**Background**
Hotels want to send drinks, toiletries and small parcels to guest rooms without taking staff off the desk. They need a delivery robot: a self-driving machine on wheels with one closed cabin, a powered door and a touchscreen. It rides the lifts alone and hands over the goods at the room.

**Goals**
- Carry 10 kg, and take a box 240 x 200 x 200 mm through an opening between 550 and 950 mm above the floor.
- Run six hours on a charge and drive at 1.2 m/s.
- Cross 10 mm thresholds, 30 mm lift gaps and 6 degree ramps.
- Pass along a 700 mm passage, turn round in it and hand over there.
- See obstacles at suitcase height over at least 230 degrees round its leading side.
- Open the door within 3 s, press on a hand with no more than 30 N, bear a hand's push of 100 N on the door, and stay locked without power.

**Constraints**
- At most 550 mm across, 1,100 mm high and 55 kg empty.
- Stay upright, empty, under a push of 90 N at 900 mm height.
- Have a stop button. Without power, stop and hold on the ramp.
- Keep a spilled half litre off the electrics.
- Indoor use on carpet and stone, wiped down daily.
- Run on 24 V and fit the existing dock, which touches two contacts 120 and 142 mm above the floor and charges at 5 A.
- The battery must come out without dismantling cabin or frame.
- 2,000 robots a year, at a build cost of no more than 3,500 euros each.
- The maker assembles and tests in its own hall. It buys from contract shops for casting, machining, plastics, printing, sheet and tube work, extrusion, rubber, springs, coating and electronics.

# The design

**What the passage and the lift ask**

Laden, the robot weighs 47 + 10 = 57 kg, or 559 N. A 6 degree ramp pulls back with 58 N. Turning in a 700 mm passage matters more than driving along it. With the drive axle 100 mm off centre, a 500 mm body would sweep 700 mm and touch both walls. So the body is round, 500 mm across, and its two drive wheels stand on the centre line. They steer by their difference in speed, and four casters hold the body up.

**A stack with a slot through it**

The battery and wheels lie lowest, the electronics above them, then the cabin, with the screen on top. The cabin floor is at 540 mm, the sill at 633 and the ceiling at 860. A 200 mm box therefore passes the sill with 27 mm to spare. The opening is 272 mm wide at the sill.

A lidar on the roof would look over suitcases. It goes into a slot 292 mm above the floor, on the side away from the door, so the robot drives with its door trailing. The slot's slanting back walls leave about 257 degrees of view. Everything above stands on two folded steel necks and two posts in the lidar's blind sector.

**Keeping the drive wheels on the floor**

At the foot of a 6 degree ramp the casters bridge the kink, and the floor falls 7.9 mm below the drive wheels (135 x 171 / 306 x tan 6). Rigid wheels would hang in the air. Ours swing 10 mm down and 14 mm up.

Separate arms are the usual answer, but then it is mainly the casters that resist a sideways push, and their treads reach just 85 mm from the middle. A welded tube joins both arms into one yoke, so the 380 mm track helps.

Each spring is stretched 29 mm at 3.7 N/mm, giving 107 N. It pulls on a 142 mm crank against a 146 mm arm, which puts 104 N on the tyre. The yoke's and wheels' own weight adds about 36 N. That makes some 140 N a wheel, or 280 N in all. The pivot lies 46 mm high and 146 mm ahead of the axle, so a newton of braking takes only 46/146 = 0.32 N off the tyres.

The arms are 12 mm steel plate. They turn on 12 mm shafts in bronze bushes.

**Drive and brakes**

On the ramp, with about 10 N of rolling drag, each wheel needs 68 x 0.0825 / 2 = 2.8 Nm. Bought hub motors of 165 mm give 7 Nm rated and 15 peak, and reach 1.5 m/s. Geared motors would need room between the wheels, where the battery lies.

Each hub has a spring-applied 5 Nm brake. Together they hold 10 / 0.0825 = 121 N, twice the ramp's pull. The stop button has two contacts. One drops the drive supply and the other the driver's enable input, and either lets the brakes fall in.

**A door that needs no room outside**

A hinged leaf 280 mm wide, opened square, would reach about 450 mm from the robot's axis, and the passage offers 350. So the door is a curved shell of 193 mm radius that turns 100 degrees about the body's axis, between liner and covers. It hangs on two steel carriers with 6001 bearings, 379 mm apart. Two acetal rollers on a track keep a pressing hand from tilting it.

A worm gearmotor turns an 18 tooth pinion on a sector of a 180 tooth wheel. The ratio of 10 turns 75 rpm into 45 degrees a second, so the door opens in 2.2 s. The worm is meant to lock it without power. The controller limits the drive to 3.5 Nm. That is 3.5 / 0.193 = 18 N at the skin and 3.5 / 0.122 = 29 N at the top, where the door's exposed edge reaches in to 122 mm from the axis. A limit of 4 Nm would press with 33 N there. Two inductive sensors report the ends of travel, with rubber stops just beyond them.

**Spills**

The cabin liner is one moulded tub with walls up to the sill, 93 mm above the mat, so it holds several litres. Its floor screws have sealing washers. Pile seals wipe the door, and a gutter under the door's slot catches what passes them.

**Where the tooling money goes**

The cost aim divides the processes. Decks, brackets and carriers are laser-cut sheet, folded where needed. At 2,000 a year they need no press tools or castings, and a change costs only a new file. Posts are turned bar, and uprights are sawn profile.

The covers get injection moulds, because tongues, lugs and recesses then come with the part. One tool makes both skirt halves, and another both halves of the light ring. Both side strips also share one. The skirt, shells, cheeks and cap have 3 mm walls of ABS; the door is PC-ABS and the light ring polycarbonate.

**Power and cables**

A 24 V, 20 Ah pack holds 480 Wh, or 80 W for six hours. Computer, screen, sensors, radio, fan and light ring take about 47 W, or 52 W through the converters, and the released brakes 12 W. About 16 W is left for driving.

Heavy cables stay in the base. One trunk climbs behind the lidar. The cables for the screen, upper camera and stop button follow the two long uprights, clear of the door.

**Assembly and service**

The order is base plate with yoke, casters and springs, then base deck and lidar, middle deck with computer, door drive, cabin, door, battery drawer and covers. The drawer carries the battery and the wheel driver in grooved runners. With the skirt halves, the side strips and the lower cover on the door's side off, the plugs pulled and two screws out, the drawer slides out.

**Check against the brief**

- Box: met. The opening is 272 x 227 mm, between 633 and 860 mm. Payload: to be worked out, as the floor plate has no post on the right and could sag there onto the door's carrier.
- Six hours: to be tested; the driving share is thin. At 1.2 m/s, 10 N of drag takes 12 of the 16 W before motor losses, and carpet adds to it. The pack must grow if the route asks more.
- Speed: met, 1.5 m/s.
- Ramp: met. It needs a friction of at most about 0.38, when backing up with the wheels at full droop. Dry stone and carpet give rubber 0.5 or more; wet stone is to be tested.
- Threshold: to be tested. A drive wheel needs a friction of 0.54 to climb 10 mm from rest.
- Lift gap: to be tested. The casters sink 3.1 mm.
- Passage: met, 500 mm also when turning and with the door moving.
- View: met, about 257 degrees.
- Door: 2.2 s met. Lock: the gearmotor's maker must confirm that the worm holds the 100 x 0.193 / 10 = 1.9 Nm of a push along the skin. Force on a hand: by the drive's limit 3.5 / 0.122 = 29 N at the curved-in top and 18 N at the skin, against 30 N allowed; that force, and whether the door still overcomes its seals, are to be tested. The first impact is to be tested. The 100 N push on the door's skin is to be tested.
- Size and mass: met, 500 mm, 970 mm and 47 kg.
- Push of 90 N: missed. Fore and aft the robot topples at about 461 x 135 / 900 = 69 N, and sideways at an estimated 70 N. The casters already stand as far out as their swivel circles allow. A 550 mm body would reach only about 83 N. So the base must grow to 550 mm, contact edge included, take ballast within the 55 kg and get casters with a smaller swivel circle, set farther out. Leaning on the sprung wheels takes something off all these forces, so the push must be proved, and threshold, lift gap and ramp checked again.
- Stop button, and stopping and holding without power: met, 121 N against 58, with less grip than climbing needs.
- Spill: met inside the cabin, by the tub. A spill on the sill is to be tested, as the gutter holds only about 50 ml and needs a drain if more seeps in, and so is one on the screen.
- 24 V: met. Dock: the contacts are at 120 and 142 mm, but up to 2 mm behind the skirt's skin, so their touch is to be tested, and the contact block made deeper if they miss.
- Battery: met, by the drawer.
- Cost: not costed. Shared moulds, untooled sheet parts and bought hub motors serve it, but the parts must be priced against the 3,500 euros before release.
- Carpet and wiping: to be tested, for drag and for the covers' plastics under the hotels' cleaners.

Two weak spots remain. The drive wheels leave only 461 - 280 = 181 N on the casters, so two casters already lift at a push of about 181 x 135 / 900 = 27 N, and the robot rocks. Ballast and the wider base must raise that too, and the tilt that is left be worked out. The contact edge feels only low things, because a wall meets the wider skirt first. So does a leg, so the skirt's widest line needs a contact edge too, clear of the dock's contacts. Its gap at the dock and its lead from the removable skirt half have to be worked out with the wider base.

The wider base and the skirt's edge are not in the model that follows, and each holds up release.

design.py (build123d, millimetres) builds the pieces and their assembly, and ends with product, the parts list, where each made piece names the folder of its shop programs. Its other words: bodies: what moves as one, the first standing still; joins: how the copies of a body hold; joints: a tree, each at 0 in the pose drawn; stops: copies that meet at the end of a range; couples: gears, screws, belts and cables; rolls: how it runs on the floor; springs: their two ends; order: each copy with the way it comes from, and how far; show: about six seconds of the product at work; along: threaded on before the wire is fixed; carries: the load of its use; yearly: how many are made in a year; spec: the ratings, loads, sizes and flows of such a product; drives: what moves each axis; tools: tool points with their payload; harnesses: wires and cables with their ends, holds and runs, cut to length. Part 1 of 4:

FILE: design.py
"""Hotel delivery robot: a round differential-drive base, one cabin behind a rotary door, a touchscreen on top.

The door faces -y and the robot drives toward +y. Bearings count from the middle of the door toward +x.
"""

import functools
import math

from build123d import *


# ---------------------------------------------------------------- skin
WALL = 3
SEAM = 0.5
DRAFT = 0.6
SKIRT_Z, RING_Z, BODY_Z, SILL_Z, SHELL_TOP = 50, 236, 260, 633, 940
SKIRT = [(239.5, 60), (250, 160), (243, RING_Z)]  # radius, height
SKIRT_FOOT_R = 234.5
BODY = [(237, BODY_Z), (212, 430), (206, SILL_Z)]
SHELL_TOP_R = 205
PANEL_R = 200
TONGUE_T, TONGUE_H, TONGUE_PLAY = 2, 5, 0.3
U_INNER = [(0, 416), (39, 426.5), (74, 458), (104, 508), (125, 569), (136, SILL_Z), (141, 690)]  # x, height
U_OUTER = [(0, 363), (48, 375), (87, 410), (111, 455), (129, 510), (141, 570), (148, SILL_Z), (152, 690)]
EDGE_Z, EDGE_RISE, EDGE_BEVEL, EDGE_LAND = 889, 0.19, 7, 1.2
CHEEK_INNER = [(42.2, 615), (45, 704), (46.2, 790), (47.3, 825), (51.5, 851), (60, 868), (75, 879), (90, EDGE_Z), (96, 893)]  # bearing, height
CHEEK_OUTER = [(45.3, 615), (48, 704), (49, 789), (50, 821), (53.5, 845), (61, 860), (75, 872), (90, EDGE_Z - EDGE_BEVEL), (96, 886)]
WINDOW_TOP, WINDOW_TIP, WINDOW_BOTTOM, WINDOW_GAP = (51, 480), (71, 461), 419, 2
SLOT_Z, SLOT_H, SLOT_ROUND = 292, 30, 8
SLOT_BACK = [(36, 164), (232, 8)]  # x, y of the wall behind the scan
SCOOP = [(0, 832), (48, 834), (80, 852), (98, 888), (88, 899), (48, 905), (0, 907)]  # x, height
SCOOP_R, SCOOP_Z, SCOOP_BEVEL = 197, 880, (1.12, 1.22)
EYE_W, EYE_H = 116, 16
LENS, EYE_TILT, EYE_GAP, PANE_T = (176, 891), 40, 0.5, 2  # the upper camera's face (y, z) and how far it looks down
EYE_RIM, EYE_FLARE, EYE_RUNOUT = 3, 15, 835  # the hollow that it looks down through
STOP_Z, STOP_CUP_D, STOP_Y = 770, 44, 200  # the whole head stands out of its cup
STRIP_W, STRIP_L, STRIP_Z, STRIP_PROUD, STRIP_WALL = 34, 356, 606, 5, 1.5
PEG_D, PEG_Z, PEG_NOTCH, GROMMET = 3.1, (520, 645, 730), 5, (3, 6, 9, 1)  # the strips plug into grommets (bore, hole, flange and its height)
CAP_FOOT, CAP_DRAFT = (199.4, 805), 1
CAP_RIM_Z, CAP_RISE, CAP_CROWN, CAP_ROUND, CAP_LAP = 930, 0.21, 11, 6, 10
NOTCH_R, NOTCH_HALF, NOTCH_CORNER = 122, 46, 12
SEAT_W, SEAT_L, SEAT_H, SEAT_CORNER, SEAT_ROUND, SEAT_DRAFT = 208, 148, 14, 14, 4, 14
SCREEN_AT, SCREEN_TILT, SCREEN_OPENING = (0, 85, 960), 8, (168, 120)
DOOR_R, DOOR_HALF, DOOR_TRAVEL = 193, 50, 100
DOOR_SHOULDER_Z, DOOR_SHOULDER_R, DOOR_SLOPE, DOOR_TOP = 852, 40, 18, 908
DOOR_FOOT, DOOR_TOP_R, DOOR_GAP = 517, 116, 2.5
SONAR_Z, SONAR_D, WELL_Z, WELL_D = 183, 12, 99, 10
SKIRT_PLAY = 1  # up and down, at all that stands in the skirt's openings
CONTACT_Z, CONTACT_SLOT = (120, 142), (44, 9)
OVAL_BEARING, OVAL_Z, OVAL = -43.5, 158, (44, 19)
SKIRT_LUGS = [(x * side, -y) for side in (-1, 1) for x, y in ((58, 218), (170, 148))]
LUG_W, LUG_SEAT = 14, 8
RAIL_X, SEAT_X, SHELL_SCREW_Y = 201.5, 206, 8
LOWER_SCREW_Z, UPPER_SCREW_Z = (540, 605), (660, 755)
FRONT_PLATE_Y = 230
LIDAR_Y, LIDAR_W, LIDAR_H, LIDAR_Z = 195, 50, 70, 245
CAP_PILLARS = {50: [(-170, 20)], 80: [(-113, 138), (68, 163)]}  # length: places
CAP_REST_Z = 922
DOOR_LOW_SCREWS = [(-100, -146), (100, -146)]
DOOR_TOP_SCREWS = [(-24, -103), (24, -103)]
CLEAR = {3: 3.4, 4: 4.5, 5: 5.5, 6: 6.6}  # ISO 273 medium
DOOR_LOW_LUG_Z, DOOR_TOP_LUG_Z = 518, 902

# ---------------------------------------------------------------- chassis and frame
CLEARANCE, PLATE_R, RIM_T, RIM_H = 25, 228, 2, 30
PLATE_T, DECK_T, HEAVY_T, LIGHT_T = 6, 3, 4, 2  # sheet gauges
PLATE_TOP = CLEARANCE + PLATE_T
BASE_DECK_Z, MID_DECK_Z, CABIN_DECK_Z, FLOOR_PLATE_Z, TOP_DECK_Z = 229, 320, 493, 530, 860  # undersides
BASE_DECK_TOP, MID_DECK_TOP, CABIN_DECK_TOP, LINER_Z, TOP_DECK_TOP = (z + DECK_T for z in (BASE_DECK_Z, MID_DECK_Z, CABIN_DECK_Z, FLOOR_PLATE_Z, TOP_DECK_Z))
CASTER_X, CASTER_Y, CASTER_H, CASTER_D, CASTER_TRAIL, CASTER_ROOM = 66, 153, 80, 75, 18, 121
CASTER_STEM = (10, 7.5)  # M10, ending inside the bridge
CASTERS = [(x, y) for y in (CASTER_Y, -CASTER_Y) for x in (-CASTER_X, CASTER_X)]
BRIDGE_T, BRIDGE_Y = 8, (123, 171)
SHELF_Z = CASTER_H + BRIDGE_T
SHELF_TOP = SHELF_Z + LIGHT_T
SHELF_Y, SHELF_W, FRONT_PLATE_W, FRONT_PLATE_TOP = 138, 168, 90, 200
SHELF_SCREWS = [(-77, 135), (77, 135)]
POSTS, POST_D = [(x, y) for x in (-175, 175) for y in (-120, 120)], 16
BRIDGE_POSTS, NECK_POSTS = [(-98, 155), (98, 155)], [(-38, 143), (38, 143)]  # lead the long uprights' load down to the casters
BATTERY = (130, 160, 130)
BATTERY_TOP = SHELF_TOP + BATTERY[2]
DRAWER_W, DRAWER_TIP, DRAWER_LIP = 182, 74, 20
RUNNER_X, RUNNER_T, RUNNER_LIP, RUNNER_PLAY, RUNNER_RAMP = (70, 95), 6, (10, 3), 1, 30  # the drawer's edges slide in grooved runners
RUNNER_Y, RUNNER_L, RUNNER_PITCH, RUNNER_SINK = -22, 200, 104, 0.3
DRAWER_POSTS = [(x, RUNNER_Y + way * RUNNER_PITCH / 2) for x in (-78, 78) for way in (-1, 1)]
STRAP_W, STRAP_REACH, PAD_T, PAD_SQUEEZE = 40, 45, 5, 1.6
STRAP_STUDS = [(x, y) for x in (-77, 77) for y in (-11, 11)]
NECK_X, NECK_Y, NECK_L, NECK_FLANGE, NECK_SCREW = 112, -25, 170, 28, (19, 70)
UPRIGHT = 20  # slot 6 profile
SHORT_UPRIGHTS, LONG_UPRIGHTS = [(-135, -112), (135, -112)], [(-60, 145), (60, 145)]
UPRIGHT_FACE_Y, CROSS_SCREW_Z = LONG_UPRIGHTS[0][1] - UPRIGHT / 2, 474
RAIL_W, RAIL_TOP, RAIL_SCREW_X = 30, 768, 178
TOP_DECK_R, TOP_DECK_FLAT = 185, 176  # clear of the door's shoulder and the camera's hollow
BUSHING_D = 32
BASE_WAYS = [(28, 108), (28, -130)]  # cable ways
MID_WAYS, TOP_WAY = BASE_WAYS + [(-22, 108)], (-88, 143)

# ---------------------------------------------------------------- drive modules; places are y, z
WHEEL_D, WHEEL_W, TRACK, HUB_SHAFT_D, HUB_FLAT = 165, 44, 380, 16, 6.5
# A tube joins the two swing arms into one yoke, so that the wheels' whole track holds the body upright.
# The pivots lie low and far ahead, so that braking takes little load off the tyres.
AXLE, PIVOT, CRANK_PIN, ANCHOR = (0, WHEEL_D / 2), (146, 46), (146, 188), (25, 188)
DROOP, BUMP = 4, 5.5  # degrees: 10 down at the foot of a 7 degree ramp, 14 up over a sill
CROSS_TUBE, CROSS_D, CROSS_WALL = (78, 62), 20, 2
HEEL_Y, HEEL_R, DROOP_BUFFER = 44, 10, (20, 20)  # the arm's heel lands on rubber
ARM_X, ARM_T, ARM_W, ARM_HEAD, ARM_BOSS_R, CRANK_R, ARM_FILLET = 148, 12, 20, 28, 13, 8, 8
ARM_ROOT = (AXLE[0], AXLE[1] + 12)
ARM_SLOPE = math.degrees(math.atan2(PIVOT[1] - ARM_ROOT[1], PIVOT[0] - ARM_ROOT[0]))
CLAMP_L, CLAMP_PITCH, CLAMP_GAP, CLAMP_THREAD, SHAFT_PLAY = 48, 32, 1, 10, 0.4
PEDESTAL_X, PEDESTAL_FOOT_X, PEDESTAL_Y = 126, 96, (-44, 62)
PEDESTAL_SCREWS = [(105, y) for y in (-32, 9, 50)]
PIVOT_D, BUSH_D, BUSH_L, BUSH_FLANGE, END_FLOAT = 12, 16, 14, (22, 2), 0.5  # the arms embrace both bushes' flanges
PIER, PIER_PITCH = (16, 45, CASTER_H - PLATE_TOP), 30
PIER_X = ARM_X - END_FLOAT - BUSH_FLANGE[1] - PIER[0] / 2
PIER_SCREWS = [(x, PIVOT[0] + way * PIER_PITCH / 2) for x in (-PIER_X, PIER_X) for way in (-1, 1)]
STOP_D, STOP_L, STOP_SPIGOT, STOP_REACH = 12, 35, 8, 112
BOBBIN_D, BOBBIN_L, BOBBIN_BORE, BOBBIN_WAIST = 12, 15, 6.2, 9
SPRING_X, SPRING_D, SPRING_WIRE, SPRING_COILS, SPRING_FREE = (PEDESTAL_X + ARM_X) / 2, 18, 2.5, 29, 103.5  # 140 N on each wheel
SPRING_L = CRANK_PIN[0] - ANCHOR[0] + BOBBIN_WAIST + SPRING_WIRE
PRESS, RUN = 0.04, 0.09  # interference and running play on a diameter; a bush closes by its interference

# ---------------------------------------------------------------- cabin and door drive
CABIN_W, CABIN_BACK, CABIN_R, CABIN_MOUTH = 280, 125, 180, 264  # inside, at the floor
LINER_DRAFT = 0.55
LINER_SCREWS = [(x, y) for x in (-157, 157) for y in (-45, 55)]
FLOOR_POSTS = [(-122, -30), (-110, 90), (8, 105)]
MAT_T, FLOOR_SEAL = 4, (5.2, 10, 1)  # a sealing washer under each of the floor's screws
PILE_W, PILE_H, PILE_HALF = 7, (7.4, 5.4), (46, 41)  # two seals meet in the door's slot: height and degrees on the liner and on the shell
GUTTER_R, GUTTER_W, GUTTER_H, GUTTER_WALL, GUTTER_SCREWS = 188.5, 14, 16, 1.8, [(173, -44), (173, 44)]
BROW_INSET, BROW_T, BROW_SCREWS = 7, 2.5, [(-95, -125), (0, -157), (95, -125)]
MODULE, SECTOR_TEETH, SECTOR_HALF, PINION_TEETH, BACKLASH = 1.25, 180, 56, 18, 0.12
SECTOR_H, SECTOR_INNER_R, SECTOR_SCREWS = 8, 86, [(-60, -75), (0, -96), (60, -75)]
PINION_BEARING, PINION_R = DOOR_TRAVEL / 2, MODULE * (SECTOR_TEETH + PINION_TEETH) / 2
PINION_Z, PINION_HUB, PINION_FACE, MOTOR_SHAFT_D = 499, (18, 12), 9, 8
MOTOR_SCREWS = [(x, y) for x in (-14, 14) for y in (-12, 30)]  # from the shaft
MOTOR_BOX, MOTOR_EARS, SETTING = (40, 58, 9), [(-29, -5), (29, 35), (-29, 35)], 3  # gearbox and its middle; slots set the mesh and the shells' seam
LOW_CARRIER_Z, TOP_CARRIER_Z = DOOR_LOW_LUG_Z + WALL, DOOR_TOP_LUG_Z - LIGHT_T
BEARING = (12, 28, 8)  # ISO 15 size 6001
AXLE_FOOT_D, AXLE_SHOULDER, AXLE_EASE, K5 = 20, (16, 5), 0.1, 0.006  # ISO 286 k5 seat
DOOR_HUB_D, DOOR_HUB_H, DOOR_HUB_BORE, DOOR_HUB_PCD = 46, 10, 24, 37
ROLLER_D, ROLLER_W, ROLLER_BORE, ROLLER_BEARING, ROLLER_TAB_R = 16, 7.7, 5.1, 18, 148
ROLLER_Z = CABIN_DECK_TOP + DECK_T + ROLLER_D / 2
TRACK_R, TRACK_W, TRACK_SCREWS = 152, 18, [(152, -28), (166, 20), (166, 72), (152, 128)]
END_SENSOR_R, END_SENSOR_Z, END_SENSORS = 130, LOW_CARRIER_Z - 1, (-41, DOOR_TRAVEL + 41)
BUFFER, BUFFER_R, BUFFER_BEARING = (15, 25), 110, SECTOR_HALF + 4.4  # the sector's ends meet rubber sleeves on steel pins
BUFFER_PIN = (6, 8, BUFFER[1], 13, 11, 5.5)  # ISO 7379: thread, shoulder and its length, head, thread's length, head's height

# ---------------------------------------------------------------- electrics
BOARD_T, BOARD_EDGE, STANDOFF_H = 1.6, 5, 12
POWER_BOARD, CONTROL_BOARD, DOOR_BOARD = (140, 100), (100, 130), (64, 84)
CONTROL_AT, DOOR_BOARD_AT = (112, 30), (88, -96)
DRIVER_W, DRIVER_H = 120, 32
COMPUTER, COMPUTER_AT, COMPUTER_PITCH = (130, 120, 50), (-22, -40), 100  # VESA 100
RADIO, RADIO_AT, RADIO_PITCH = (40, 60, 20), (-160, -30), 44
FAN, FAN_H, FAN_AT, FAN_PITCH = 60, 15, (-136, 90), 50
SPEAKER, SPEAKER_AT, SPEAKER_PITCH = (44, 70, 22), (-105, -20), 82
CAMERA, CAMERA_Y, CAMERA_PITCH, LOW_CAMERA_Z = (90, 25, 25), 160, 45, 456
CAMERA_FEET = [(-20, 169), (20, 169)]
SCREEN, GASKET_T, GASKET_SQUEEZE, VESA = (190, 134, 12), 4, 1.3, 75  # VESA 75
SCREEN_DEPTH = WALL + GASKET_T - GASKET_SQUEEZE + SCREEN[2]
STAND_W, STAND_LEGS, STAND_FOOT = 90, (34, 136), 18
STAND_SCREWS = [(x, y) for x in (-32, 32) for y in (STAND_LEGS[0] - 13, STAND_LEGS[1] + 13)]
MOUNT_L, MOUNT_CORNER, MOUNT_PITCH, LIDAR_PITCH = 78, 6, 64, 40
LED_R, LED_SECTION, LED_GAP = 198, (8, 12), 15
BLOCK_Z, BLOCK, BLOCK_PITCH, BAR = sum(CONTACT_Z) / 2, (82, 42, 2.5), 70, (41, CONTACT_SLOT[1] - 2 * SKIRT_PLAY, 17)
CONTACT_T, CONTACT_W, CONTACT_L = 0.8, 6.3, 30  # DIN 46244 tab 6.3 x 0.8
SWITCH_R, SWITCH_FOOT, SWITCH_SCREWS = 234, (40, 54), [(-12, -214), (12, -214)]  # at bearing 0
CLIFF, CLIFF_Y, CLIFF_PITCH, CLIFF_HOLE = (18, 16, 12), 208, 26, 12  # looks down through the base plate
BUMPER, BUMPER_Z, BUMPER_HALF, BUMPER_TAIL = (6, 20), 38, 75, (10, 173)  # contact edge on the rim; its lead's hole and bearing
PANEL_HOLE = 16.2  # IEC 60947-5-1
CLINCH = {3: 4.2, 4: 5.4, 5: 6.4}  # holes for self-clinching nuts and standoffs
KEEPER, FORK_W = (4, 4, 7), 5  # a keeper's shoulder, its length and its head; the slot that slides under it
TIE_MOUNT = (12.5, 3.5)  # side and height
CLIP_RISE = 2  # the ring between a door bearing and its clip
ABOVE, BELOW, ACROSS, AHEAD, ASTERN = (0, 0, 1), (0, 0, -1), (1, 0, 0), (0, 1, 0), (0, -1, 0)
PLUGS = {"RJ45": (11.9, 6.85, 10), "USB-A": (13.2, 5.8, 12), "USB-C": (9, 3.4, 6.5), "XT60": (16, 8.5, 8),  # width, height and depth of the socket
         "Micro-Fit 2x1": (4.3, 7.3, 6), "Micro-Fit 2x2": (7.3, 7.3, 6), "Mini-Fit 2x6": (26.8, 10, 9),
         "JST XH 2": (7.7, 6, 5), "JST XH 4": (12.7, 6, 5), "JST PH 3": (8.2, 5, 4.5), "JST PH 4": (10.2, 5, 4.5), "JST PH 6": (14.2, 5, 4.5)}
SOCKETS = {  # plug, mouth, way out and row, on each bought unit
    "Computer": {name: (plug, (x, way * COMPUTER[1] / 2, 32), (0, way, 0), ACROSS) for name, plug, x, way in (
        ("radio", "USB-A", -51, 1), ("screen", "RJ45", -28, 1), ("lidar", "RJ45", -3, 1),
        ("upper camera", "USB-A", 24, 1), ("supply", "Micro-Fit 2x2", 52, 1), ("lower camera", "USB-A", -16, -1))},
    "Wheel driver": {"supply": ("XT60", (44, 36, DRIVER_H), ABOVE, ACROSS), "CAN": ("JST PH 4", (24, 10, DRIVER_H), ABOVE, ACROSS),
                     "CAN onward": ("JST PH 3", (-30, 10, DRIVER_H), ABOVE, ACROSS),
                     **{hand: ("Mini-Fit 2x6", (side * DRIVER_W / 2, -28, 20), (side, 0, 0), AHEAD) for hand, side in (("right", 1), ("left", -1))}},
    "Battery": {"CAN": ("JST PH 3", (-30, -BATTERY[1] / 2, 80), ASTERN, ACROSS)},
    "Lift radio": {"USB": ("USB-C", (0, RADIO[1] / 2, 12), AHEAD, ACROSS)},
    "Depth camera": {"USB": ("USB-C", (-CAMERA[0] / 2, 7, 0), (-1, 0, 0), ABOVE)},
    "Touch terminal": {"supply": ("Micro-Fit 2x1", (-60, 52, 0), BELOW, ACROSS), "data": ("RJ45", (-80, 45, 0), BELOW, ACROSS), "speaker": ("JST XH 2", (-80, -40, 0), BELOW, ACROSS)},
    "Door motor": {"motor": ("JST PH 6", (0, 98, -33.5), BELOW, AHEAD)},
    "Power switch": {"contacts": ("JST XH 2", (0, 0, -28), BELOW, AHEAD)},
    "Stop button": {"contacts": ("JST XH 4", (0, 0, -24), BELOW, ACROSS)},
}

UP = (Align.CENTER, Align.CENTER, Align.MIN)
DOWN = (Align.CENTER, Align.CENTER, Align.MAX)
FAR = 400


# ---------------------------------------------------------------- construction geometry
def sin(degrees):
    return math.sin(math.radians(degrees))


def cos(degrees):
    return math.cos(math.radians(degrees))


def tan(degrees):
    return math.tan(math.radians(degrees))


def polar(radius, bearing):
    return radius * sin(bearing), -radius * cos(bearing)


def grid(xs, ys):
    return [(x, y) for x in xs for y in ys]


def both(size, about=0):
    return about - size, about + size


def slab(x=(-FAR, FAR), y=(-FAR, FAR), z=(0, 1000)):
    """A block between limits."""
    return Solid.make_box(*(abs(b - a) for a, b in (x, y, z)), Plane((min(x), min(y), min(z))))


def drum(radius, z=(0, 1000)):
    """A cylinder about the robot's axis."""
    return Solid.make_cylinder(radius, z[1] - z[0], Plane((0, 0, z[0])))


def spun(*outline):
    """The solid of a half section (radius, height) about z."""
    return Solid.revolve(Face(Wire.make_polygon([(r, 0, z) for r, z in outline])), 360, Axis.Z)


def wedge(half):
    """All that lies within so many degrees of the door's middle."""
    x, y = polar(FAR, half)
    return Solid.extrude(Face(Wire.make_polygon([(0, 0, 0), (-x, y, 0), (x, y, 0)])), (0, 0, 1000))


def facing(bearing, radius, z):
    """A sketch plane that looks outward from the axis."""
    return Plane((*polar(radius, bearing), z), x_dir=(cos(bearing), sin(bearing), 0), z_dir=(*polar(1, bearing), 0))


def arc_radius(arc, z):
    """Radius at height z of a profile that is an arc through three points."""
    edge = Edge.make_three_point_arc(*arc)
    centre = edge.arc_center
    return centre.X + math.copysign(math.sqrt(edge.radius**2 - (z - centre.Y) ** 2), arc[1][0] - centre.X)


def body_radius(z):
    waist = BODY[-1][0]
    return arc_radius(BODY, z) if z < SILL_Z else waist + (SHELL_TOP_R - waist) * (z - SILL_Z) / (SHELL_TOP - SILL_Z)


def lip_radius(z):
    """The shells' edges turn in to the U panel, and higher up to the cap."""
    return PANEL_R - max(z - CAP_FOOT[1], 0) * tan(CAP_DRAFT)


def bevel(inner, outer, inset, closed=False):
    """The ruled face between two lines (bearing, radius, height) on the body, run on past both."""
    a, b = ([Vector(*polar(r - inset, bearing), z) for bearing, r, z in line] for line in (inner, outer))
    steps = [0]
    for p, q in zip(a, a[1:] + a[:closed]):
        steps.append(steps[-1] + (q - p).length)
    rails = [Edge.make_spline([p + (q - p) * f for p, q in zip(a, b)], parameters=steps, periodic=closed) for f in (-0.45, 1.4)]
    return Face.make_surface_from_curves(*rails)


def side_of(solid, face, point):
    """The part of a solid on that side of a face where the point lies."""
    return next(part for part in solid.split(face, keep=Keep.ALL) if part.is_inside(point))


def turned(places, degrees):
    return [(x * cos(degrees) - y * sin(degrees), x * sin(degrees) + y * cos(degrees)) for x, y in places]


def shifted(places, by):
    return [(x + by[0], y + by[1]) for x, y in places]


def two_ends(places):
    return places + [(-x, -y) for x, y in places]


def two_sides(places):
    return places + [(-x, y) for x, y in places]


def square(pitch, about=(0, 0)):
    return grid(both(pitch / 2, about[0]), both(pitch / 2, about[1]))


def board_holes(size, about=(0, 0)):
    return grid(both(size[0] / 2 - BOARD_EDGE, about[0]), both(size[1] / 2 - BOARD_EDGE, about[1]))


def holes(d, places):
    """Round holes in the sketch that is being drawn."""
    with Locations(*places):
        Circle(d / 2, mode=Mode.SUBTRACT)


def fork_slot(length):
    """A slot with a flared mouth, from a keeper at the origin out along y."""
    with BuildSketch() as slot:
        with Locations((0, length / 2)):
            SlotCenterToCenter(length + 1, FORK_W, rotation=90)
        Polygon((0, length - 7.5), (FORK_W, length + 2), (-FORK_W, length + 2), align=None)
    return slot.sketch


def folded(t, *middle):
    """Section of sheet folded along a line through its middle; the inside radius is one thickness, from 3 mm a quarter more."""
    inside = t if t < 3 else 1.25 * t
    with BuildSketch() as section:
        with BuildLine():
            FilletPolyline(*middle, radius=inside + t / 2)
        trace(line_width=t)
    return section.sketch


CORE = {3: 2.5, 4: 3.3, 5: 4.2, 6: 5, 10: 8.5}  # tap drills
PITCH = {3: 0.5, 4: 0.7, 5: 0.8, 6: 1, 10: 1.5}


def tapped(d, depth, drilled, at, way):
    """A blind tapped hole with its drill's point."""
    r = CORE[d] / 2
    return Plane(at, z_dir=way) * spun((0, 0), (d / 2, 0), (d / 2, depth), (r, depth), (r, drilled), (0, drilled + r * tan(31)))


def tooth_flank(teeth):
    """Radius and half angle of an involute tooth of 20 degrees, from root to tip."""
    pitch_r = MODULE * teeth / 2
    base_r, root_r = pitch_r * cos(20), pitch_r - 1.25 * MODULE

    def roll(r):
        pressure = math.acos(base_r / max(r, base_r))
        return math.tan(pressure) - pressure

    half, start = (math.pi * MODULE / 2 - BACKLASH) / (2 * pitch_r) + roll(pitch_r), max(base_r, root_r)
    radii = [root_r] * (root_r < base_r) + [start + (pitch_r + MODULE - start) * k / 2 for k in range(3)]
    return [(r, math.degrees(half - roll(r))) for r in radii]


def gear_outline(teeth, bearings):
    """Teeth at these bearings on their root circle."""
    flank = tooth_flank(teeth)
    with BuildSketch() as tooth:
        with BuildLine():
            sides = [[polar(r, side * a) for r, a in [(flank[0][0] - 1, flank[0][1])] + flank] for side in (-1, 1)]
            for points in sides:
                Polyline(*points[:-2])
                ThreePointArc(*points[-3:])
            ThreePointArc(sides[0][-1], polar(flank[-1][0], 0), sides[1][-1])
            Line(sides[0][0], sides[1][0])
        make_face()
    with BuildSketch() as outline:
        Circle(flank[0][0])
        add([Rot(0, 0, bearing) * tooth.face() for bearing in bearings])
    return outline.sketch


PINION_AT = polar(PINION_R, PINION_BEARING)
HUB_SCREWS = [polar(DOOR_HUB_PCD / 2, bearing) for bearing in (0, 120, 240)]
NECK_FEET, NECK_HEADS = (grid(both(NECK_X + way * NECK_SCREW[0]), both(NECK_SCREW[1], NECK_Y)) for way in (1, -1))
(STOP_PIN,) = shifted(turned([(-STOP_REACH, (ARM_W + STOP_D) / 2)], ARM_SLOPE - BUMP), PIVOT)
(HEEL,) = shifted(turned([(HEEL_Y - PIVOT[0], PLATE_TOP + DROOP_BUFFER[1] + HEEL_R - PIVOT[1])], -DROOP), PIVOT)
DROOP_BUFFERS = two_sides([(ARM_X + ARM_T / 2, HEEL_Y)])
CLIFF_SCREWS = grid(both(CLIFF_PITCH / 2), [CLIFF_Y])
GUTTER_HOLES = [polar(*place) for place in GUTTER_SCREWS]
BUFFERS = [polar(BUFFER_R, bearing) for bearing in (-BUFFER_BEARING, DOOR_TRAVEL + BUFFER_BEARING)]
TRACK_HOLES = [polar(*place) for place in TRACK_SCREWS]


# ---------------------------------------------------------------- outer forms; inset gives the same form so far under the skin
@functools.cache
def body_form(inset, upper):
    """The plain round body, below or above the sill."""
    with BuildPart() as form:
        with BuildSketch(Plane.XZ):
            with BuildLine():
                if upper:
                    skin = Line((BODY[-1][0] - inset, SILL_Z), (SHELL_TOP_R - inset, SHELL_TOP))
                else:
                    skin = ThreePointArc(*[(r - inset, z) for r, z in BODY])
                Polyline(skin @ 1, (0, (skin @ 1).Y), (0, (skin @ 0).Y), skin @ 0)
            make_face()
        revolve(axis=Axis.Z)
    return form.part


@functools.cache
def door_side_form(inset):
    """The lower body with the U recess and its bevel."""
    lines = []
    for half, radius in ((U_INNER, lambda z: PANEL_R), (U_OUTER, body_radius)):
        curve = Edge.make_spline([Vector(-x, z) for x, z in half[:0:-1]] + [Vector(x, z) for x, z in half])
        points = [curve @ (k / 24) for k in range(25)]
        lines.append([(math.degrees(math.asin(p.X / radius(p.Y))), radius(p.Y), p.Y) for p in points])
    layer = (body_form(inset - 1, False) - drum(PANEL_R - inset)).solid()
    with BuildPart() as form:
        add(body_form(inset, False))
        add(side_of(layer, bevel(*lines, inset), (0, inset - PANEL_R - 1, 600)), mode=Mode.SUBTRACT)
    return form.part


@functools.cache
def lidar_side_form(inset):
    """The lower body with the slot that the lidar scans through."""
    (x0, y0), (x1, y1) = SLOT_BACK
    beyond = (x1 + (x1 - x0) / 4, y1 + (y1 - y0) / 4)
    half = SLOT_H / 2 + inset
    with BuildPart() as slot:
        with BuildSketch(Plane.XY.offset(SLOT_Z)):
            right = [(x0, y0), beyond, (beyond[0], 300)]
            Polygon(*right, *[(-x, y) for x, y in right[::-1]], align=None)
            if inset:
                offset(amount=inset, kind=Kind.INTERSECTION)
        extrude(amount=SLOT_H, both=True)
        with BuildSketch(Plane.YZ):
            Polygon(*[(y, SLOT_Z + side * (half + y * tan(DRAFT))) for y, side in ((-FAR, -1), (FAR, -1), (FAR, 1), (-FAR, 1))], align=None)
        extrude(amount=FAR, both=True, mode=Mode.INTERSECT)
        fillet([e for e in slot.edges() if e.length > 2 * SLOT_H and e.bounding_box().max.Y < y0 + 1], SLOT_ROUND + inset)
    with BuildPart() as form:
        add(body_form(inset, False))
        add(slot.part, mode=Mode.SUBTRACT)
    return form.part


def lip_form(grow):
    return spun((0, 600), *[(lip_radius(z) + grow, z) for z in (600, CAP_FOOT[1], 1000)], (0, 1000))


@functools.cache
def upper_form(inset, cheek):
    """The upper body up to its bevelled edge: the right cheek, or the half on the lidar's side."""
    if cheek:
        inner, outer, room, bearing = CHEEK_INNER, CHEEK_OUTER, slab(x=(100, FAR), y=(-FAR, 5)), 80
    else:
        inner, room, bearing = [], slab(y=(-5, FAR)), 120
        for b in range(85, 276, 5):
            y = polar(PANEL_R, b)[1]
            eased = 8 + (y * y / 80 if y < 40 else y - 20)  # the lip's underside leaves the seam level, so that the core draws
            inner.append((b, EDGE_Z + EDGE_RISE * (y + (eased - y) * inset / WALL)))
        outer = [(b, z - EDGE_BEVEL) for b, z in inner]
    edge, point = [(b, lip_radius(z) + EDGE_LAND, z) for b, z in inner], (*polar(PANEL_R + 2 - inset, bearing), 700)
    layer = ((body_form(inset, True) - lip_form(-inset)) & room).solid()
    form = side_of(layer, bevel(edge, [(b, body_radius(z), z) for b, z in outer], inset), point)
    return form if inset else side_of(form, bevel([(b, r - 2, z) for b, r, z in edge], edge, 0), point)


@functools.cache
def scoop_form(inset):
    """The hollow round the upper camera."""
    outline = SCOOP + [(-x, z) for x, z in SCOOP[-2:0:-1]]
    middle, (wider, taller) = SCOOP_Z, SCOOP_BEVEL
    inner = [(180 - math.degrees(math.asin(x / SCOOP_R)), SCOOP_R, z) for x, z in outline]
    outer = [(180 + (b - 180) * wider, body_radius(z), middle + (z - middle) * taller) for b, _, z in inner]
    layer = (body_form(inset - 1.5, True) - drum(SCOOP_R - inset)).solid()
    return side_of(layer, bevel(inner, outer, inset, closed=True), (0, SCOOP_R + 1 - inset, middle))


def eye_plane(ahead=0):
    """The upper camera's face, or so far ahead of it; its y points up and forward."""
    return Plane((0, *LENS), x_dir=(-1, 0, 0), z_dir=(0, cos(EYE_TILT), -sin(EYE_TILT))).offset(ahead)


@functools.cache
def eye_form(inset):
    """The hollow in the scoop: an overhang for the slit, and a ramp that clears the view of the floor."""
    overhang = eye_plane(EYE_GAP + PANE_T + WALL)
    low, high = (tuple(overhang.from_local_coords((0, y)))[1:] for y in both(EYE_H / 2 + EYE_RIM))
    out, fall, half = SCOOP_R + 10, (low[1] - EYE_RUNOUT) / (SCOOP_R - low[0]), EYE_W / 2 + EYE_RIM + inset
    with BuildPart() as form:
        with BuildSketch(Plane.YZ):
            Polygon(low, (out, low[1] - fall * (out - low[0])), (out, high[1] + 1), high, align=None)
            if inset:
                offset(amount=inset, kind=Kind.INTERSECTION)
        extrude(amount=FAR, both=True)
        with BuildSketch():
            right = [(half + (y - low[0]) * tan(EYE_FLARE), y) for y in (low[0] - 10, out)]
            Polygon(*right, *[(-x, y) for x, y in right[::-1]], align=None)
        extrude(amount=SHELL_TOP, mode=Mode.INTERSECT)
        add(drum(SCOOP_R + 0.5 - inset / 2), mode=Mode.INTERSECT)
    return form.part


def stop_cup_form(inset):
    return Solid.make_cone(STOP_CUP_D / 2 - 3 + inset, STOP_CUP_D / 2 + 1 + inset, 24, facing(180, STOP_Y - inset, STOP_Z))


def tongue(radius, z, gap=SEAM):
    """The lap under a shell's lower edge, which drops inside the piece below."""
    out = radius - WALL - TONGUE_PLAY
    return spun((out - TONGUE_T, z - TONGUE_H), (out - 0.5, z - TONGUE_H), (out, z - TONGUE_H + 1.5), (out, z + gap), (out + 1, z + gap), (out + 1, z + 6), (out - TONGUE_T, z + 2.5))


def rail_pad(side, way, z):
    """Flats inside and outside a shell, where a screw draws it to the side rail."""
    inside = slab((side * RAIL_X, side * (RAIL_X + 2)), (way * SEAM / 2, way * 26), both(7, z))
    return inside + slab((side * (RAIL_X + 2), side * SEAT_X), (way * SEAM / 2, way * 14), both(7, z))


def rail_hole(side, way, z):
    return Solid.make_cylinder(CLEAR[3] / 2 + 0.1, 100, Plane((side * RAIL_X, way * SHELL_SCREW_Y, z), z_dir=(side, 0, 0)))


def peg_notches(low, high):
    """Where the side strips' pegs pass the upright seams, between two heights."""
    return [Solid.make_cylinder(PEG_NOTCH / 2, 40, facing(bearing, DOOR_R, z)) for bearing in (90, -90) for z in PEG_Z if low < z < high]


def window_outline(inset=0):
    (top_x, top_z), (tip_x, tip_z) = WINDOW_TOP, WINDOW_TIP
    with BuildSketch(Plane.XZ.offset(150)) as outline:
        with BuildLine():
            FilletPolyline((-tip_x, tip_z), (-top_x, top_z), (top_x, top_z), (tip_x, tip_z), radius=12)
            ThreePointArc((tip_x, tip_z), (0, WINDOW_BOTTOM), (-tip_x, tip_z))
        make_face()
        if inset:
            offset(amount=-inset, kind=Kind.INTERSECTION)
    return outline.sketch


@functools.cache
def skirt_form(inset):
    with BuildPart() as form:
        with BuildSketch(Plane.XZ):
            with BuildLine():
                belly = Spline(*[(r - inset, z) for r, z in SKIRT])
                foot = TangentArc(belly @ 0, (SKIRT_FOOT_R - inset * 1.2, SKIRT_Z), tangent=-(belly % 0))
                Polyline(belly @ 1, (0, RING_Z), (0, SKIRT_Z), foot @ 1)
            make_face()
        revolve(axis=Axis.Z)
    return form.part


def ring_form(inset):
    return spun((0, RING_Z), (SKIRT[-1][0] - inset, RING_Z), (BODY[0][0] - inset, BODY_Z), (0, BODY_Z))


def lug(x, y, z, forked=False):
    """A lug with a short flat seat, which thickens toward the wall that it stands on."""
    with BuildPart() as part:
        with BuildSketch(Plane.XY.offset(z)):
            with Locations((x, y)):
                Circle(LUG_W / 2)
                Rectangle(LUG_W, LUG_SEAT, align=(Align.CENTER, Align.MAX))
                if forked:
                    add(fork_slot(LUG_W / 2), mode=Mode.SUBTRACT)
                else:
                    Circle(CLEAR[4] / 2, mode=Mode.SUBTRACT)
        extrude(amount=WALL)
        for reach in (0, 40):
            with BuildSketch(Plane.XZ.offset(LUG_SEAT + reach - y)):
                with Locations((x, z + WALL / 2)):
                    Rectangle(LUG_W + 2 * reach * tan(DRAFT), WALL + 2 * reach * tan(DRAFT))
        loft(ruled=True)
    return part.part


@functools.cache
def door_form(inset, foot=DOOR_FOOT):
    """The drum that the door is a part of."""
    radius, centre = DOOR_SHOULDER_R - inset, Vector(DOOR_R - DOOR_SHOULDER_R, DOOR_SHOULDER_Z)
    with BuildPart() as form:
        with BuildSketch(Plane.XZ):
            with BuildLine():
                shoulder = CenterArc(centre, radius, 0, 90 - DOOR_SLOPE)
                end, top = shoulder @ 1, DOOR_TOP - inset
                Polyline(end, (end.X - (top - end.Y) / tan(DOOR_SLOPE), top), (0, top), (0, foot), (DOOR_R - inset, foot), shoulder @ 0)
            make_face()
        revolve(axis=Axis.Z)
    return form.part


def screen_plane(depth=0):
    return Plane(SCREEN_AT, x_dir=(1, 0, 0), z_dir=(0, -sin(SCREEN_TILT), cos(SCREEN_TILT))).offset(-depth)


@functools.cache
def cap_form(inset):
    """The crowned, sloping top with the door's notch and the screen's seat."""
    foot_r, foot_z = CAP_FOOT
    heights, lean = (foot_z - inset, 1000), tan(CAP_DRAFT)
    crown_r, up = foot_r**2 / (2 * CAP_CROWN), Vector(0, -CAP_RISE, 1).normalized()
    centre = Vector(0, 0, CAP_RIM_Z + CAP_CROWN) - up * crown_r
    with BuildPart() as seat:
        for depth in (0, SEAT_H):
            flare = depth * tan(SEAT_DRAFT) - inset
            with BuildSketch(screen_plane(inset + depth)):
                RectangleRounded(SEAT_W + 2 * flare, SEAT_L + 2 * flare, SEAT_CORNER + flare)
        loft(ruled=True)
        fillet(seat.faces().sort_by(Axis(SCREEN_AT, screen_plane().z_dir))[-1].edges(), SEAT_ROUND - inset)
    with BuildPart() as notch:
        add(slab(z=(700, 1100)))
        add(spun((0, 600), *[(NOTCH_R - inset - (z - DOOR_TOP) * lean, z) for z in (600, 1200)], (0, 1200)), rotation=(0, 0, 90), mode=Mode.SUBTRACT)
        for side in (-1, 1):
            jamb = Plane((0, 0, DOOR_TOP), z_dir=(side * cos(NOTCH_HALF), sin(NOTCH_HALF), -lean))
            split(bisect_by=jamb.offset(inset + 1), keep=Keep.BOTTOM)
    with BuildPart() as form:
        add(spun((0, heights[0]), *[(foot_r - inset - (z - foot_z) * lean, z) for z in heights], (0, heights[1])), rotation=(0, 0, -90))
        add(Solid.make_sphere(crown_r - inset, Plane(centre, x_dir=(0, 0, -1), z_dir=(1, 0, 0))), mode=Mode.INTERSECT)
        add(notch.part, mode=Mode.SUBTRACT)
        for pick, radius in ((slice(-2, None), CAP_ROUND + 1 - inset), (slice(0, 2), NOTCH_CORNER + inset)):
            uprights = form.edges().filter_by(lambda e: e.bounding_box().size.Z > 90)
            fillet(uprights.sort_by(lambda e: abs(e.center().X))[pick], radius)
        fillet(form.faces().filter_by(GeomType.SPHERE)[0].edges(), CAP_ROUND - inset)
        add(seat.part)
    return form.part


# ---------------------------------------------------------------- covers
def make_skirt():
    """Half of the base drum; the same moulding serves the door's and the lidar's side."""
    with BuildPart() as skirt:
        add(skirt_form(0))
        add(skirt_form(WALL), mode=Mode.SUBTRACT)
        add(slab(y=(-FAR, -SEAM / 2)), mode=Mode.INTERSECT)
        for x, y in SKIRT_LUGS:
            add(lug(x, y, BASE_DECK_TOP, forked=True) & skirt_form(1))  # slides under a keeper
        add(screw_well(2) & skirt_form(1))
        add(screw_well(0), mode=Mode.SUBTRACT)
        with BuildSketch(Plane.XZ.offset(FRONT_PLATE_Y - 1)):
            with Locations((0, WELL_Z)):
                SlotOverall(4 + 2 * SKIRT_PLAY, CLEAR[4], rotation=90)
            with Locations((0, SONAR_Z)):
                Circle(SONAR_D / 2 + SKIRT_PLAY)
            with Locations(*grid([0], CONTACT_Z)):
                RectangleRounded(*CONTACT_SLOT, 2)
        extrude(amount=30, mode=Mode.SUBTRACT)
        add(oval_prism(0), mode=Mode.SUBTRACT)
    return skirt.part


def screw_well(grow):
    return Solid.make_cone(WELL_D / 2 - 0.2 + grow, WELL_D / 2 + 0.4 + grow, 24, facing(0, FRONT_PLATE_Y + 2 - grow, WELL_Z))


def make_light_ring():
    """Half of the opal band."""
    with BuildPart() as ring:
        add(ring_form(0))
        add(ring_form(WALL), mode=Mode.SUBTRACT)
        add(slab(y=(-FAR, -SEAM / 2)), mode=Mode.INTERSECT)
        out, foot = SKIRT[-1][0] - WALL - TONGUE_PLAY, RING_Z - TONGUE_H
        lap = spun((out - TONGUE_T, foot), (out - 0.5, foot), (out, RING_Z), (out + 1, RING_Z), (out - TONGUE_T - 0.2, RING_Z + 12)) & slab(y=(-FAR, -40))
        add(lap - [slab(x=both(LUG_W / 2 + 0.5, x)) for x, _ in SKIRT_LUGS])  # keyed by the skirt's lugs
    return ring.part


def make_door_side_shell():
    with BuildPart() as shell:
        add(door_side_form(0))
        add(door_side_form(WALL), mode=Mode.SUBTRACT)
        add(slab(y=(-FAR, -SEAM / 2), z=(BODY_Z + SEAM, SHELL_TOP)), mode=Mode.INTERSECT)
        add(tongue(*BODY[0]) & slab(y=(-FAR, -40)))
        extrude(window_outline(), amount=PANEL_R - 149, mode=Mode.SUBTRACT)
        behind = drum(PANEL_R - WALL) - drum(PANEL_R - WALL - 2)
        ledge = extrude(window_outline(-2) - window_outline(WINDOW_GAP + 3), amount=60, mode=Mode.PRIVATE)
        add(ledge & behind)  # the window is bonded to it all round
        add(peg_notches(BODY_Z, SILL_Z), mode=Mode.SUBTRACT)
        for side, z in grid((-1, 1), LOWER_SCREW_Z):
            add(rail_pad(side, -1, z))
            add(rail_hole(side, -1, z), mode=Mode.SUBTRACT)
    return shell.part


def lidar_notch():
    return slab(both(LIDAR_W / 2 + 3), (100, LIDAR_Y + LIDAR_W / 2 + 2), both(SLOT_H / 2 + 8, SLOT_Z))


def make_lidar_side_shell():
    with BuildPart() as shell:
        add(lidar_side_form(0))
        add(lidar_side_form(WALL), mode=Mode.SUBTRACT)
        add(slab(y=(SEAM / 2, FAR), z=(BODY_Z + SEAM, SHELL_TOP)), mode=Mode.INTERSECT)
        add(tongue(*BODY[0]) & slab(y=(40, FAR)))
        add(lidar_notch(), mode=Mode.SUBTRACT)
        add(peg_notches(BODY_Z, SILL_Z), mode=Mode.SUBTRACT)
        for side, z in grid((-1, 1), LOWER_SCREW_Z):
            add(rail_pad(side, 1, z))
            add(rail_hole(side, 1, z), mode=Mode.SUBTRACT)
    return shell.part


def make_upper_shell():
    with BuildPart() as shell:
        add(upper_form(0, False))
        add(upper_form(WALL, False), mode=Mode.SUBTRACT)
        add(scoop_form(WALL))
        add(scoop_form(0), mode=Mode.SUBTRACT)
        add(slab(y=(SEAM / 2, FAR), z=(SILL_Z + SEAM, SHELL_TOP)), mode=Mode.INTERSECT)
        add(tongue(*BODY[-1]) & slab(y=(40, FAR)))
        add(stop_cup_form(WALL) & body_form(1, True))
        add(stop_cup_form(0), mode=Mode.SUBTRACT)
        with BuildSketch(facing(180, 170, STOP_Z)):
            Circle(PANEL_HOLE / 2)
        extrude(amount=40, mode=Mode.SUBTRACT)
        add(eye_form(WALL))
        add(eye_form(0), mode=Mode.SUBTRACT)
        with BuildSketch(eye_plane(EYE_GAP + PANE_T + WALL / 2)):
            SlotOverall(EYE_W, EYE_H)
        extrude(amount=WALL, dir=AHEAD, both=True, mode=Mode.SUBTRACT)
        add(peg_notches(SILL_Z, SHELL_TOP), mode=Mode.SUBTRACT)
        for side, z in grid((-1, 1), UPPER_SCREW_Z):
            add(rail_pad(side, 1, z))
            add(rail_hole(side, 1, z), mode=Mode.SUBTRACT)
    return shell.part


@functools.cache
def make_right_cheek():
    with BuildPart() as cheek:
        add(upper_form(0, True))
        add(upper_form(WALL, True), mode=Mode.SUBTRACT)
        add(slab(y=(-FAR, -SEAM / 2), z=(SILL_Z + SEAM, SHELL_TOP)), mode=Mode.INTERSECT)
        add(tongue(*BODY[-1]) & slab(x=(0, FAR), y=(-130, -40)))
        add(peg_notches(SILL_Z, SHELL_TOP), mode=Mode.SUBTRACT)
        for z in UPPER_SCREW_Z:
            add(rail_pad(1, -1, z))
            add(rail_hole(1, -1, z), mode=Mode.SUBTRACT)
    return cheek.part


def make_left_cheek():
    with BuildPart() as cheek:
        mirror(make_right_cheek(), about=Plane.YZ)
    return cheek.part


def cap_bosses():
    """Place and foot of each boss under the cap."""
    return [(x, y, TOP_DECK_Z + DECK_T + length) for length, places in CAP_PILLARS.items() for x, y in places] + [(0, 0, CAP_REST_Z)]


@functools.cache
def cap_underside():
    """What lies below the cap's edge, which clears the door and runs behind the shells."""
    with BuildPart() as below:
        with BuildSketch(Plane.YZ):
            edge = [(y, EDGE_Z - CAP_LAP + EDGE_RISE * y) for y in (250, -80)]
            Polygon(*edge, (-112, 840), (-128, CAP_FOOT[1] + 1), (-250, CAP_FOOT[1] + 1), (-250, 700), (250, 700), align=None)
        extrude(amount=FAR, both=True)
        add(door_form(-DOOR_GAP) & wedge(NOTCH_HALF + 5))
    return below.part


def make_cap():
    with BuildPart() as cap:
        add(cap_form(0))
        add(cap_form(WALL), mode=Mode.SUBTRACT)
        add(cap_underside(), mode=Mode.SUBTRACT)
        with BuildSketch(screen_plane(-1)):
            RectangleRounded(*SCREEN_OPENING, 2)
        extrude(amount=WALL + 3, dir=(0, 0, -1), mode=Mode.SUBTRACT)
        for x, y, z in cap_bosses():
            add(Pos(x, y, z) * spun((2.5, 0), (4.6, 0), (5.1, 40), (2.2, 40), (2.5, 9)) & cap_form(WALL / 2))
    return cap.part


def make_door():
    with BuildPart() as door:
        add(door_form(0))
        add(door_form(WALL), mode=Mode.SUBTRACT)
        add(drum(DOOR_TOP_R), mode=Mode.SUBTRACT)
        add(wedge(DOOR_HALF), mode=Mode.INTERSECT)
        for places, z, within in ((DOOR_LOW_SCREWS, DOOR_LOW_LUG_Z, DOOR_R - 1), (DOOR_TOP_SCREWS, DOOR_TOP_LUG_Z, DOOR_TOP_R + 2)):
            for x, y in places:
                add(lug(x, y, z) & drum(within))
    return door.part


def make_sensor_window():
    with BuildPart() as window:
        extrude(window_outline(WINDOW_GAP), amount=60)
        add(drum(PANEL_R) - drum(PANEL_R - WALL), mode=Mode.INTERSECT)
    return window.part


def make_camera_window():
    """A flat pane, bonded behind the slit in the scoop."""
    with BuildPart() as window:
        with BuildSketch():
            SlotOverall(EYE_W + 2 * EYE_RIM, EYE_H + 2 * EYE_RIM)
        extrude(amount=PANE_T)
    return window.part


def strip_form(inset):
    with BuildPart() as form:
        with BuildSketch(facing(90, 200, STRIP_Z)):
            SlotOverall(STRIP_L + 2 - 2 * inset, STRIP_W + 2 - 2 * inset, rotation=90)
        extrude(amount=25, taper=7)
        add(body_form(inset - STRIP_PROUD, False) + body_form(inset - STRIP_PROUD, True), rotation=(0, 0, 90), mode=Mode.INTERSECT)
    return form.part


def make_side_strip():
    """Covers the upright seam and the shells' screws, and pulls off by hand."""
    with BuildPart() as strip:
        add(strip_form(0))
        add(strip_form(STRIP_WALL), mode=Mode.SUBTRACT)
        add(body_form(0, False) + body_form(0, True), rotation=(0, 0, 90), mode=Mode.SUBTRACT)
        r, tip = PEG_D / 2, RAIL_X - DECK_T - GROMMET[3] - 1
        for z in PEG_Z:
            root = body_radius(z) + STRIP_PROUD - STRIP_WALL / 2 - tip
            add(facing(90, tip, z) * spun((0, 0), (r - 0.5, 0), (r, 1), (r, 6), (r + 0.1, root), (0, root)))
    return strip.part


def oval_prism(grow):
    """The oval, drawn out along the pull of the skirt's mould."""
    with BuildPart() as prism:
        with BuildSketch(facing(OVAL_BEARING, SKIRT[1][0] - SEAM, OVAL_Z)):
            SlotOverall(OVAL[0] + grow, OVAL[1] + grow)
        extrude(amount=16, dir=(0, -1, 0), both=True)
    return prism.part


def oval_form(grow, outer, inner):
    """The oval, between two depths under the skirt's skin."""
    return (oval_prism(grow) & skirt_form(outer)) - skirt_form(inner)


def make_oval_cap():
    """A soft cap in the skirt: on the door's side the power button is pressed through it, on the lidar's it is a blank."""
    with BuildPart() as cap:
        add(oval_form(-0.2, 0, WALL + 1))
        add(oval_form(8, WALL, WALL + 1.5))
        add(oval_form(-4, 1.5, WALL + 2), mode=Mode.SUBTRACT)
    return cap.part


# ---------------------------------------------------------------- chassis
SUNK_SCREWS = POSTS + DRAWER_POSTS + two_ends(PIER_SCREWS)

def make_base_plate():
    with BuildPart() as plate:
        with BuildSketch():
            Circle(PLATE_R)
            holes(CASTER_ROOM, CASTERS)
            for x, y in CASTERS:
                with Locations(Location((x, y), math.degrees(math.atan2(y, x)))):
                    Rectangle(CASTER_ROOM, 70, align=(Align.MIN, Align.CENTER), mode=Mode.SUBTRACT)
            with Locations(*grid(both((TRACK - WHEEL_W) / 2 + 45), [0])):
                RectangleRounded(100, WHEEL_D + 7, 8, mode=Mode.SUBTRACT)
            with Locations(*grid(both(ARM_X + ARM_T), [0])):  # the hub motor drops out past its clamp
                RectangleRounded(40, CLAMP_L + 6, 6, mode=Mode.SUBTRACT)
            holes(6, two_sides(PEDESTAL_SCREWS) + DROOP_BUFFERS)
            holes(3, CLIFF_SCREWS)
            holes(CLIFF_HOLE, [(0, CLIFF_Y)])
        extrude(amount=PLATE_T)
        with Locations(Plane((0, 0, 0), z_dir=(0, 0, -1), x_dir=(1, 0, 0))):
            with Locations(*[(x, -y) for x, y in SUNK_SCREWS]):
                CounterSinkHole(CLEAR[6] / 2, 1.12 * 6, counter_sink_angle=90)
    return plate.part


def make_chassis_rim():
    with BuildPart() as rim:
        with BuildSketch(Plane.YZ):
            with Locations((PLATE_R, 0)):
                Rectangle(RIM_T, RIM_H, align=Align.MIN)
        revolve(axis=Axis.Z)
        with BuildSketch(facing(BUMPER_TAIL[1], PLATE_R, BUMPER_Z - CLEARANCE)):
            Circle(BUMPER_TAIL[0] / 2)
        extrude(amount=2 * RIM_T, both=True, mode=Mode.SUBTRACT)
    return rim.part


def make_caster_bridge():
    with BuildPart() as bridge:
        with BuildSketch():
            with Locations((0, sum(BRIDGE_Y) / 2)):
                RectangleRounded(2 * PIER_X + PIER[0], BRIDGE_Y[1] - BRIDGE_Y[0], 5)
            holes(CASTER_STEM[0], CASTERS[:2])
            holes(5, SHELF_SCREWS)
            holes(CLEAR[6], PIER_SCREWS + BRIDGE_POSTS)
        extrude(amount=BRIDGE_T)
    return bridge.part


def make_bridge_pier():  # the leading two carry the yoke's bushes
    with BuildPart() as pier:
        Box(*PIER, align=UP)
        with Locations(Plane((PIER[0] / 2, 0, PIVOT[1] - PLATE_TOP), z_dir=ACROSS)):
            CounterSinkHole(BUSH_D / 2, BUSH_D / 2 + 0.5, counter_sink_angle=90)
        for y, (z, way) in grid(both(PIER_PITCH / 2), ((0, ABOVE), (PIER[2], BELOW))):
            add(tapped(6, END_THREAD, END_DRILL, (0, y, z), way), mode=Mode.SUBTRACT)
    return pier.part


SHELF_SPAN = both(POWER_BOARD[1] / 2 + 2, SHELF_Y)
BATTERY_STOPS = grid(both(FRONT_PLATE_W / 2 + 7), [-(BATTERY[1] + CLINCH[3]) / 2 - SEAM])


def front_plate_holes():
    """For the skirt's screw, the sonar and the contact block."""
    with BuildSketch(Plane.XZ.offset(-FRONT_PLATE_Y)) as pattern:
        for d, places in ((CLINCH[4], [(0, WELL_Z)]), (SONAR_D + 0.3, [(0, SONAR_Z)]), (CLINCH[3], grid(both(BLOCK_PITCH / 2), [BLOCK_Z]))):
            with Locations(*places):
                Circle(d / 2)
        with Locations((0, BLOCK_Z)):
            RectangleRounded(56, 38, 3)
    return pattern.sketch


def make_shelf():  # carries the power board and the skirt's fittings on the lidar's side
    z, y = SHELF_Z + LIGHT_T / 2, FRONT_PLATE_Y - LIGHT_T / 2
    with BuildPart() as shelf:
        with BuildSketch(Plane.YZ):
            add(folded(LIGHT_T, (SHELF_Y, z), (y, z), (y, FRONT_PLATE_TOP)))
        extrude(amount=FRONT_PLATE_W / 2, both=True)
        with BuildSketch(Plane.XY.offset(SHELF_Z)):
            with Locations((0, SHELF_Y)):
                RectangleRounded(SHELF_W, SHELF_SPAN[1] - SHELF_SPAN[0], 5)
            holes(CLEAR[5], SHELF_SCREWS)
            holes(CLINCH[3], board_holes(POWER_BOARD, (0, SHELF_Y)))
        extrude(amount=LIGHT_T)
        extrude(front_plate_holes(), amount=LIGHT_T, mode=Mode.SUBTRACT)
        with BuildSketch(Plane.XY.offset(SHELF_Z)):
            with Locations((0, SHELF_Y)):  # air under the board
                RectangleRounded(100, 60, 10)
            with Locations((0, CLIFF_Y)):  # the leads of cliff sensor and contact edge rise here
                SlotOverall(44, 20)
        extrude(amount=LIGHT_T, mode=Mode.SUBTRACT)
    return shelf.part


def make_battery_drawer():  # slides out on the door's side with pack and wheel driver; drawn like the shelf
    z, y, lip = SHELF_Z + LIGHT_T / 2, FRONT_PLATE_Y - LIGHT_T / 2, -(BATTERY[1] + LIGHT_T) / 2 - SEAM
    with BuildPart() as drawer:
        with BuildSketch(Plane.YZ):
            add(folded(LIGHT_T, (lip, z + DRAWER_LIP), (lip, z), (y, z), (y, FRONT_PLATE_TOP)))
        extrude(amount=FRONT_PLATE_W / 2, both=True)
        with BuildSketch(Plane.XY.offset(SHELF_Z)):
            with Locations((0, -DRAWER_TIP)):
                RectangleRounded(DRAWER_W, SHELF_SPAN[1] + DRAWER_TIP, 5, align=(Align.CENTER, Align.MIN))
            holes(CLEAR[5], SHELF_SCREWS)
            holes(3, board_holes(POWER_BOARD, (0, SHELF_Y)))
            holes(4, STRAP_STUDS)
            holes(CLINCH[3], turned(BATTERY_STOPS, 180))
        extrude(amount=LIGHT_T)
        extrude(front_plate_holes(), amount=LIGHT_T, mode=Mode.SUBTRACT)
        with BuildSketch(Plane.XY.offset(SHELF_Z)):
            RectangleRounded(80, 110, 10)
        extrude(amount=LIGHT_T, mode=Mode.SUBTRACT)
    return drawer.part


def make_battery_strap():  # one hooks over each side of the pack
    x, foot, top = (BATTERY[0] + LIGHT_T) / 2 + SEAM, LIGHT_T / 2, BATTERY[2] + PAD_T - PAD_SQUEEZE + LIGHT_T / 2
    with BuildPart() as strap:
        with BuildSketch(Plane.XZ):
            add(folded(LIGHT_T, (x - STRAP_REACH, top), (x, top), (x, foot), (SHELF_W / 2, foot)))
        extrude(amount=STRAP_W / 2, both=True)
        with Locations(*STRAP_STUDS[2:]):
            Hole(CLEAR[4] / 2)
    return strap.part


def make_battery_pad():
    with BuildPart() as pad:
        with BuildSketch():
            RectangleRounded(BATTERY[0] - 20, STRAP_W, 3)
        extrude(amount=PAD_T)
    return pad.part


def post_outline(length):
    r = POST_D / 2
    return [(r - 0.5, 0), (r, 0.5), (r, length - 0.5), (r - 0.5, length)]


BASE_POST_L, DRAWER_POST_L, FLOOR_POST_L = BASE_DECK_Z - PLATE_TOP, SHELF_Z - RUNNER_T - PLATE_TOP, FLOOR_PLATE_Z - CABIN_DECK_TOP
BRIDGE_POST_L, NECK_POST_L = BASE_DECK_Z - SHELF_Z, MID_DECK_Z - BASE_DECK_TOP
END_THREAD, END_DRILL = 12, 16  # depths in the ends of posts, axles and uprights


def make_post(length, top=6):
    with BuildPart() as post:
        with BuildSketch(Plane.XZ):
            Polygon((0, 0), *post_outline(length), (0, length), align=None)
        revolve(axis=Axis.Z)
        for d, z, way in ((6, 0, ABOVE), (top, length, BELOW)):
            add(tapped(d, END_THREAD, END_DRILL, (0, 0, z), way), mode=Mode.SUBTRACT)
    return post.part


def make_base_post():
    return make_post(BASE_POST_L)


def make_bridge_post():
    return make_post(BRIDGE_POST_L)


def make_neck_post():
    return make_post(NECK_POST_L)


def make_drawer_post():
    return make_post(DRAWER_POST_L, top=4)


def runner_outline():
    """Ledge, wall and lip, about the runner's screws."""
    inner, outer, wall = (x - DRAWER_POSTS[-1][0] for x in (*RUNNER_X, (DRAWER_W + RUNNER_PLAY) / 2))
    lip, groove = outer - RUNNER_LIP[0], RUNNER_T + LIGHT_T + RUNNER_PLAY
    top = groove + RUNNER_LIP[1]
    return [(inner, 0), (outer, 0), (outer, top), (lip, top), (lip, groove), (wall, groove), (wall, RUNNER_T), (inner, RUNNER_T)]


def make_drawer_runner():  # its slanted end leads the drawer up
    with BuildPart() as runner:
        with BuildSketch(Plane.XZ):
            Polygon(*runner_outline(), align=None)
        extrude(amount=RUNNER_L / 2, both=True)
        for way in (-1, 1):
            split(bisect_by=Plane((0, way * RUNNER_L / 2, 0), z_dir=(0, way * cos(RUNNER_RAMP), sin(RUNNER_RAMP))), keep=Keep.BOTTOM)
        with Locations(*[(0, y, RUNNER_T) for y in both(RUNNER_PITCH / 2)]):
            CounterSinkHole(CLEAR[4] / 2, 1.12 * 4 + RUNNER_SINK, counter_sink_angle=90)
    return runner.part


def make_contact_block():
    """Two bars that fill the skirt's slots; on the lidar's side they carry the charging contacts."""
    bars = grid([0], [z - BLOCK_Z for z in CONTACT_Z])
    with BuildPart() as block:
        with BuildSketch(Plane.XY.offset(BLOCK[2])):
            with Locations(*bars):
                Rectangle(*BAR[:2])
        extrude(amount=BAR[2] - BLOCK[2], taper=1)
        fillet(block.edges().filter_by(Axis.Y).group_by(Axis.Z)[-1], 1.5)
        with BuildSketch():
            RectangleRounded(*BLOCK[:2], 4)
            holes(CLEAR[3], grid(both(BLOCK_PITCH / 2), [0]))
            with Locations(*grid(both((BAR[0] + CONTACT_T + 0.3) / 2), [y for _, y in bars])):
                Rectangle(CONTACT_T + 0.3, CONTACT_W + 0.3, mode=Mode.SUBTRACT)
        extrude(amount=BLOCK[2])
        with BuildSketch():
            with Locations(*bars):
                RectangleRounded(BAR[0] - 4, BAR[1] - 4, 1)
        extrude(amount=BAR[2] - 2, taper=1, mode=Mode.SUBTRACT)
    return block.part


def make_charging_contact():
    x, top = (BAR[0] + CONTACT_T) / 2, BAR[2] + CONTACT_T / 2
    with BuildPart() as contact:
        with BuildSketch(Plane.XZ):
            add(folded(CONTACT_T, (-x, -1), (-x, top), (x, top), (x, top - CONTACT_L)))
        extrude(amount=CONTACT_W / 2, both=True)
    return contact.part
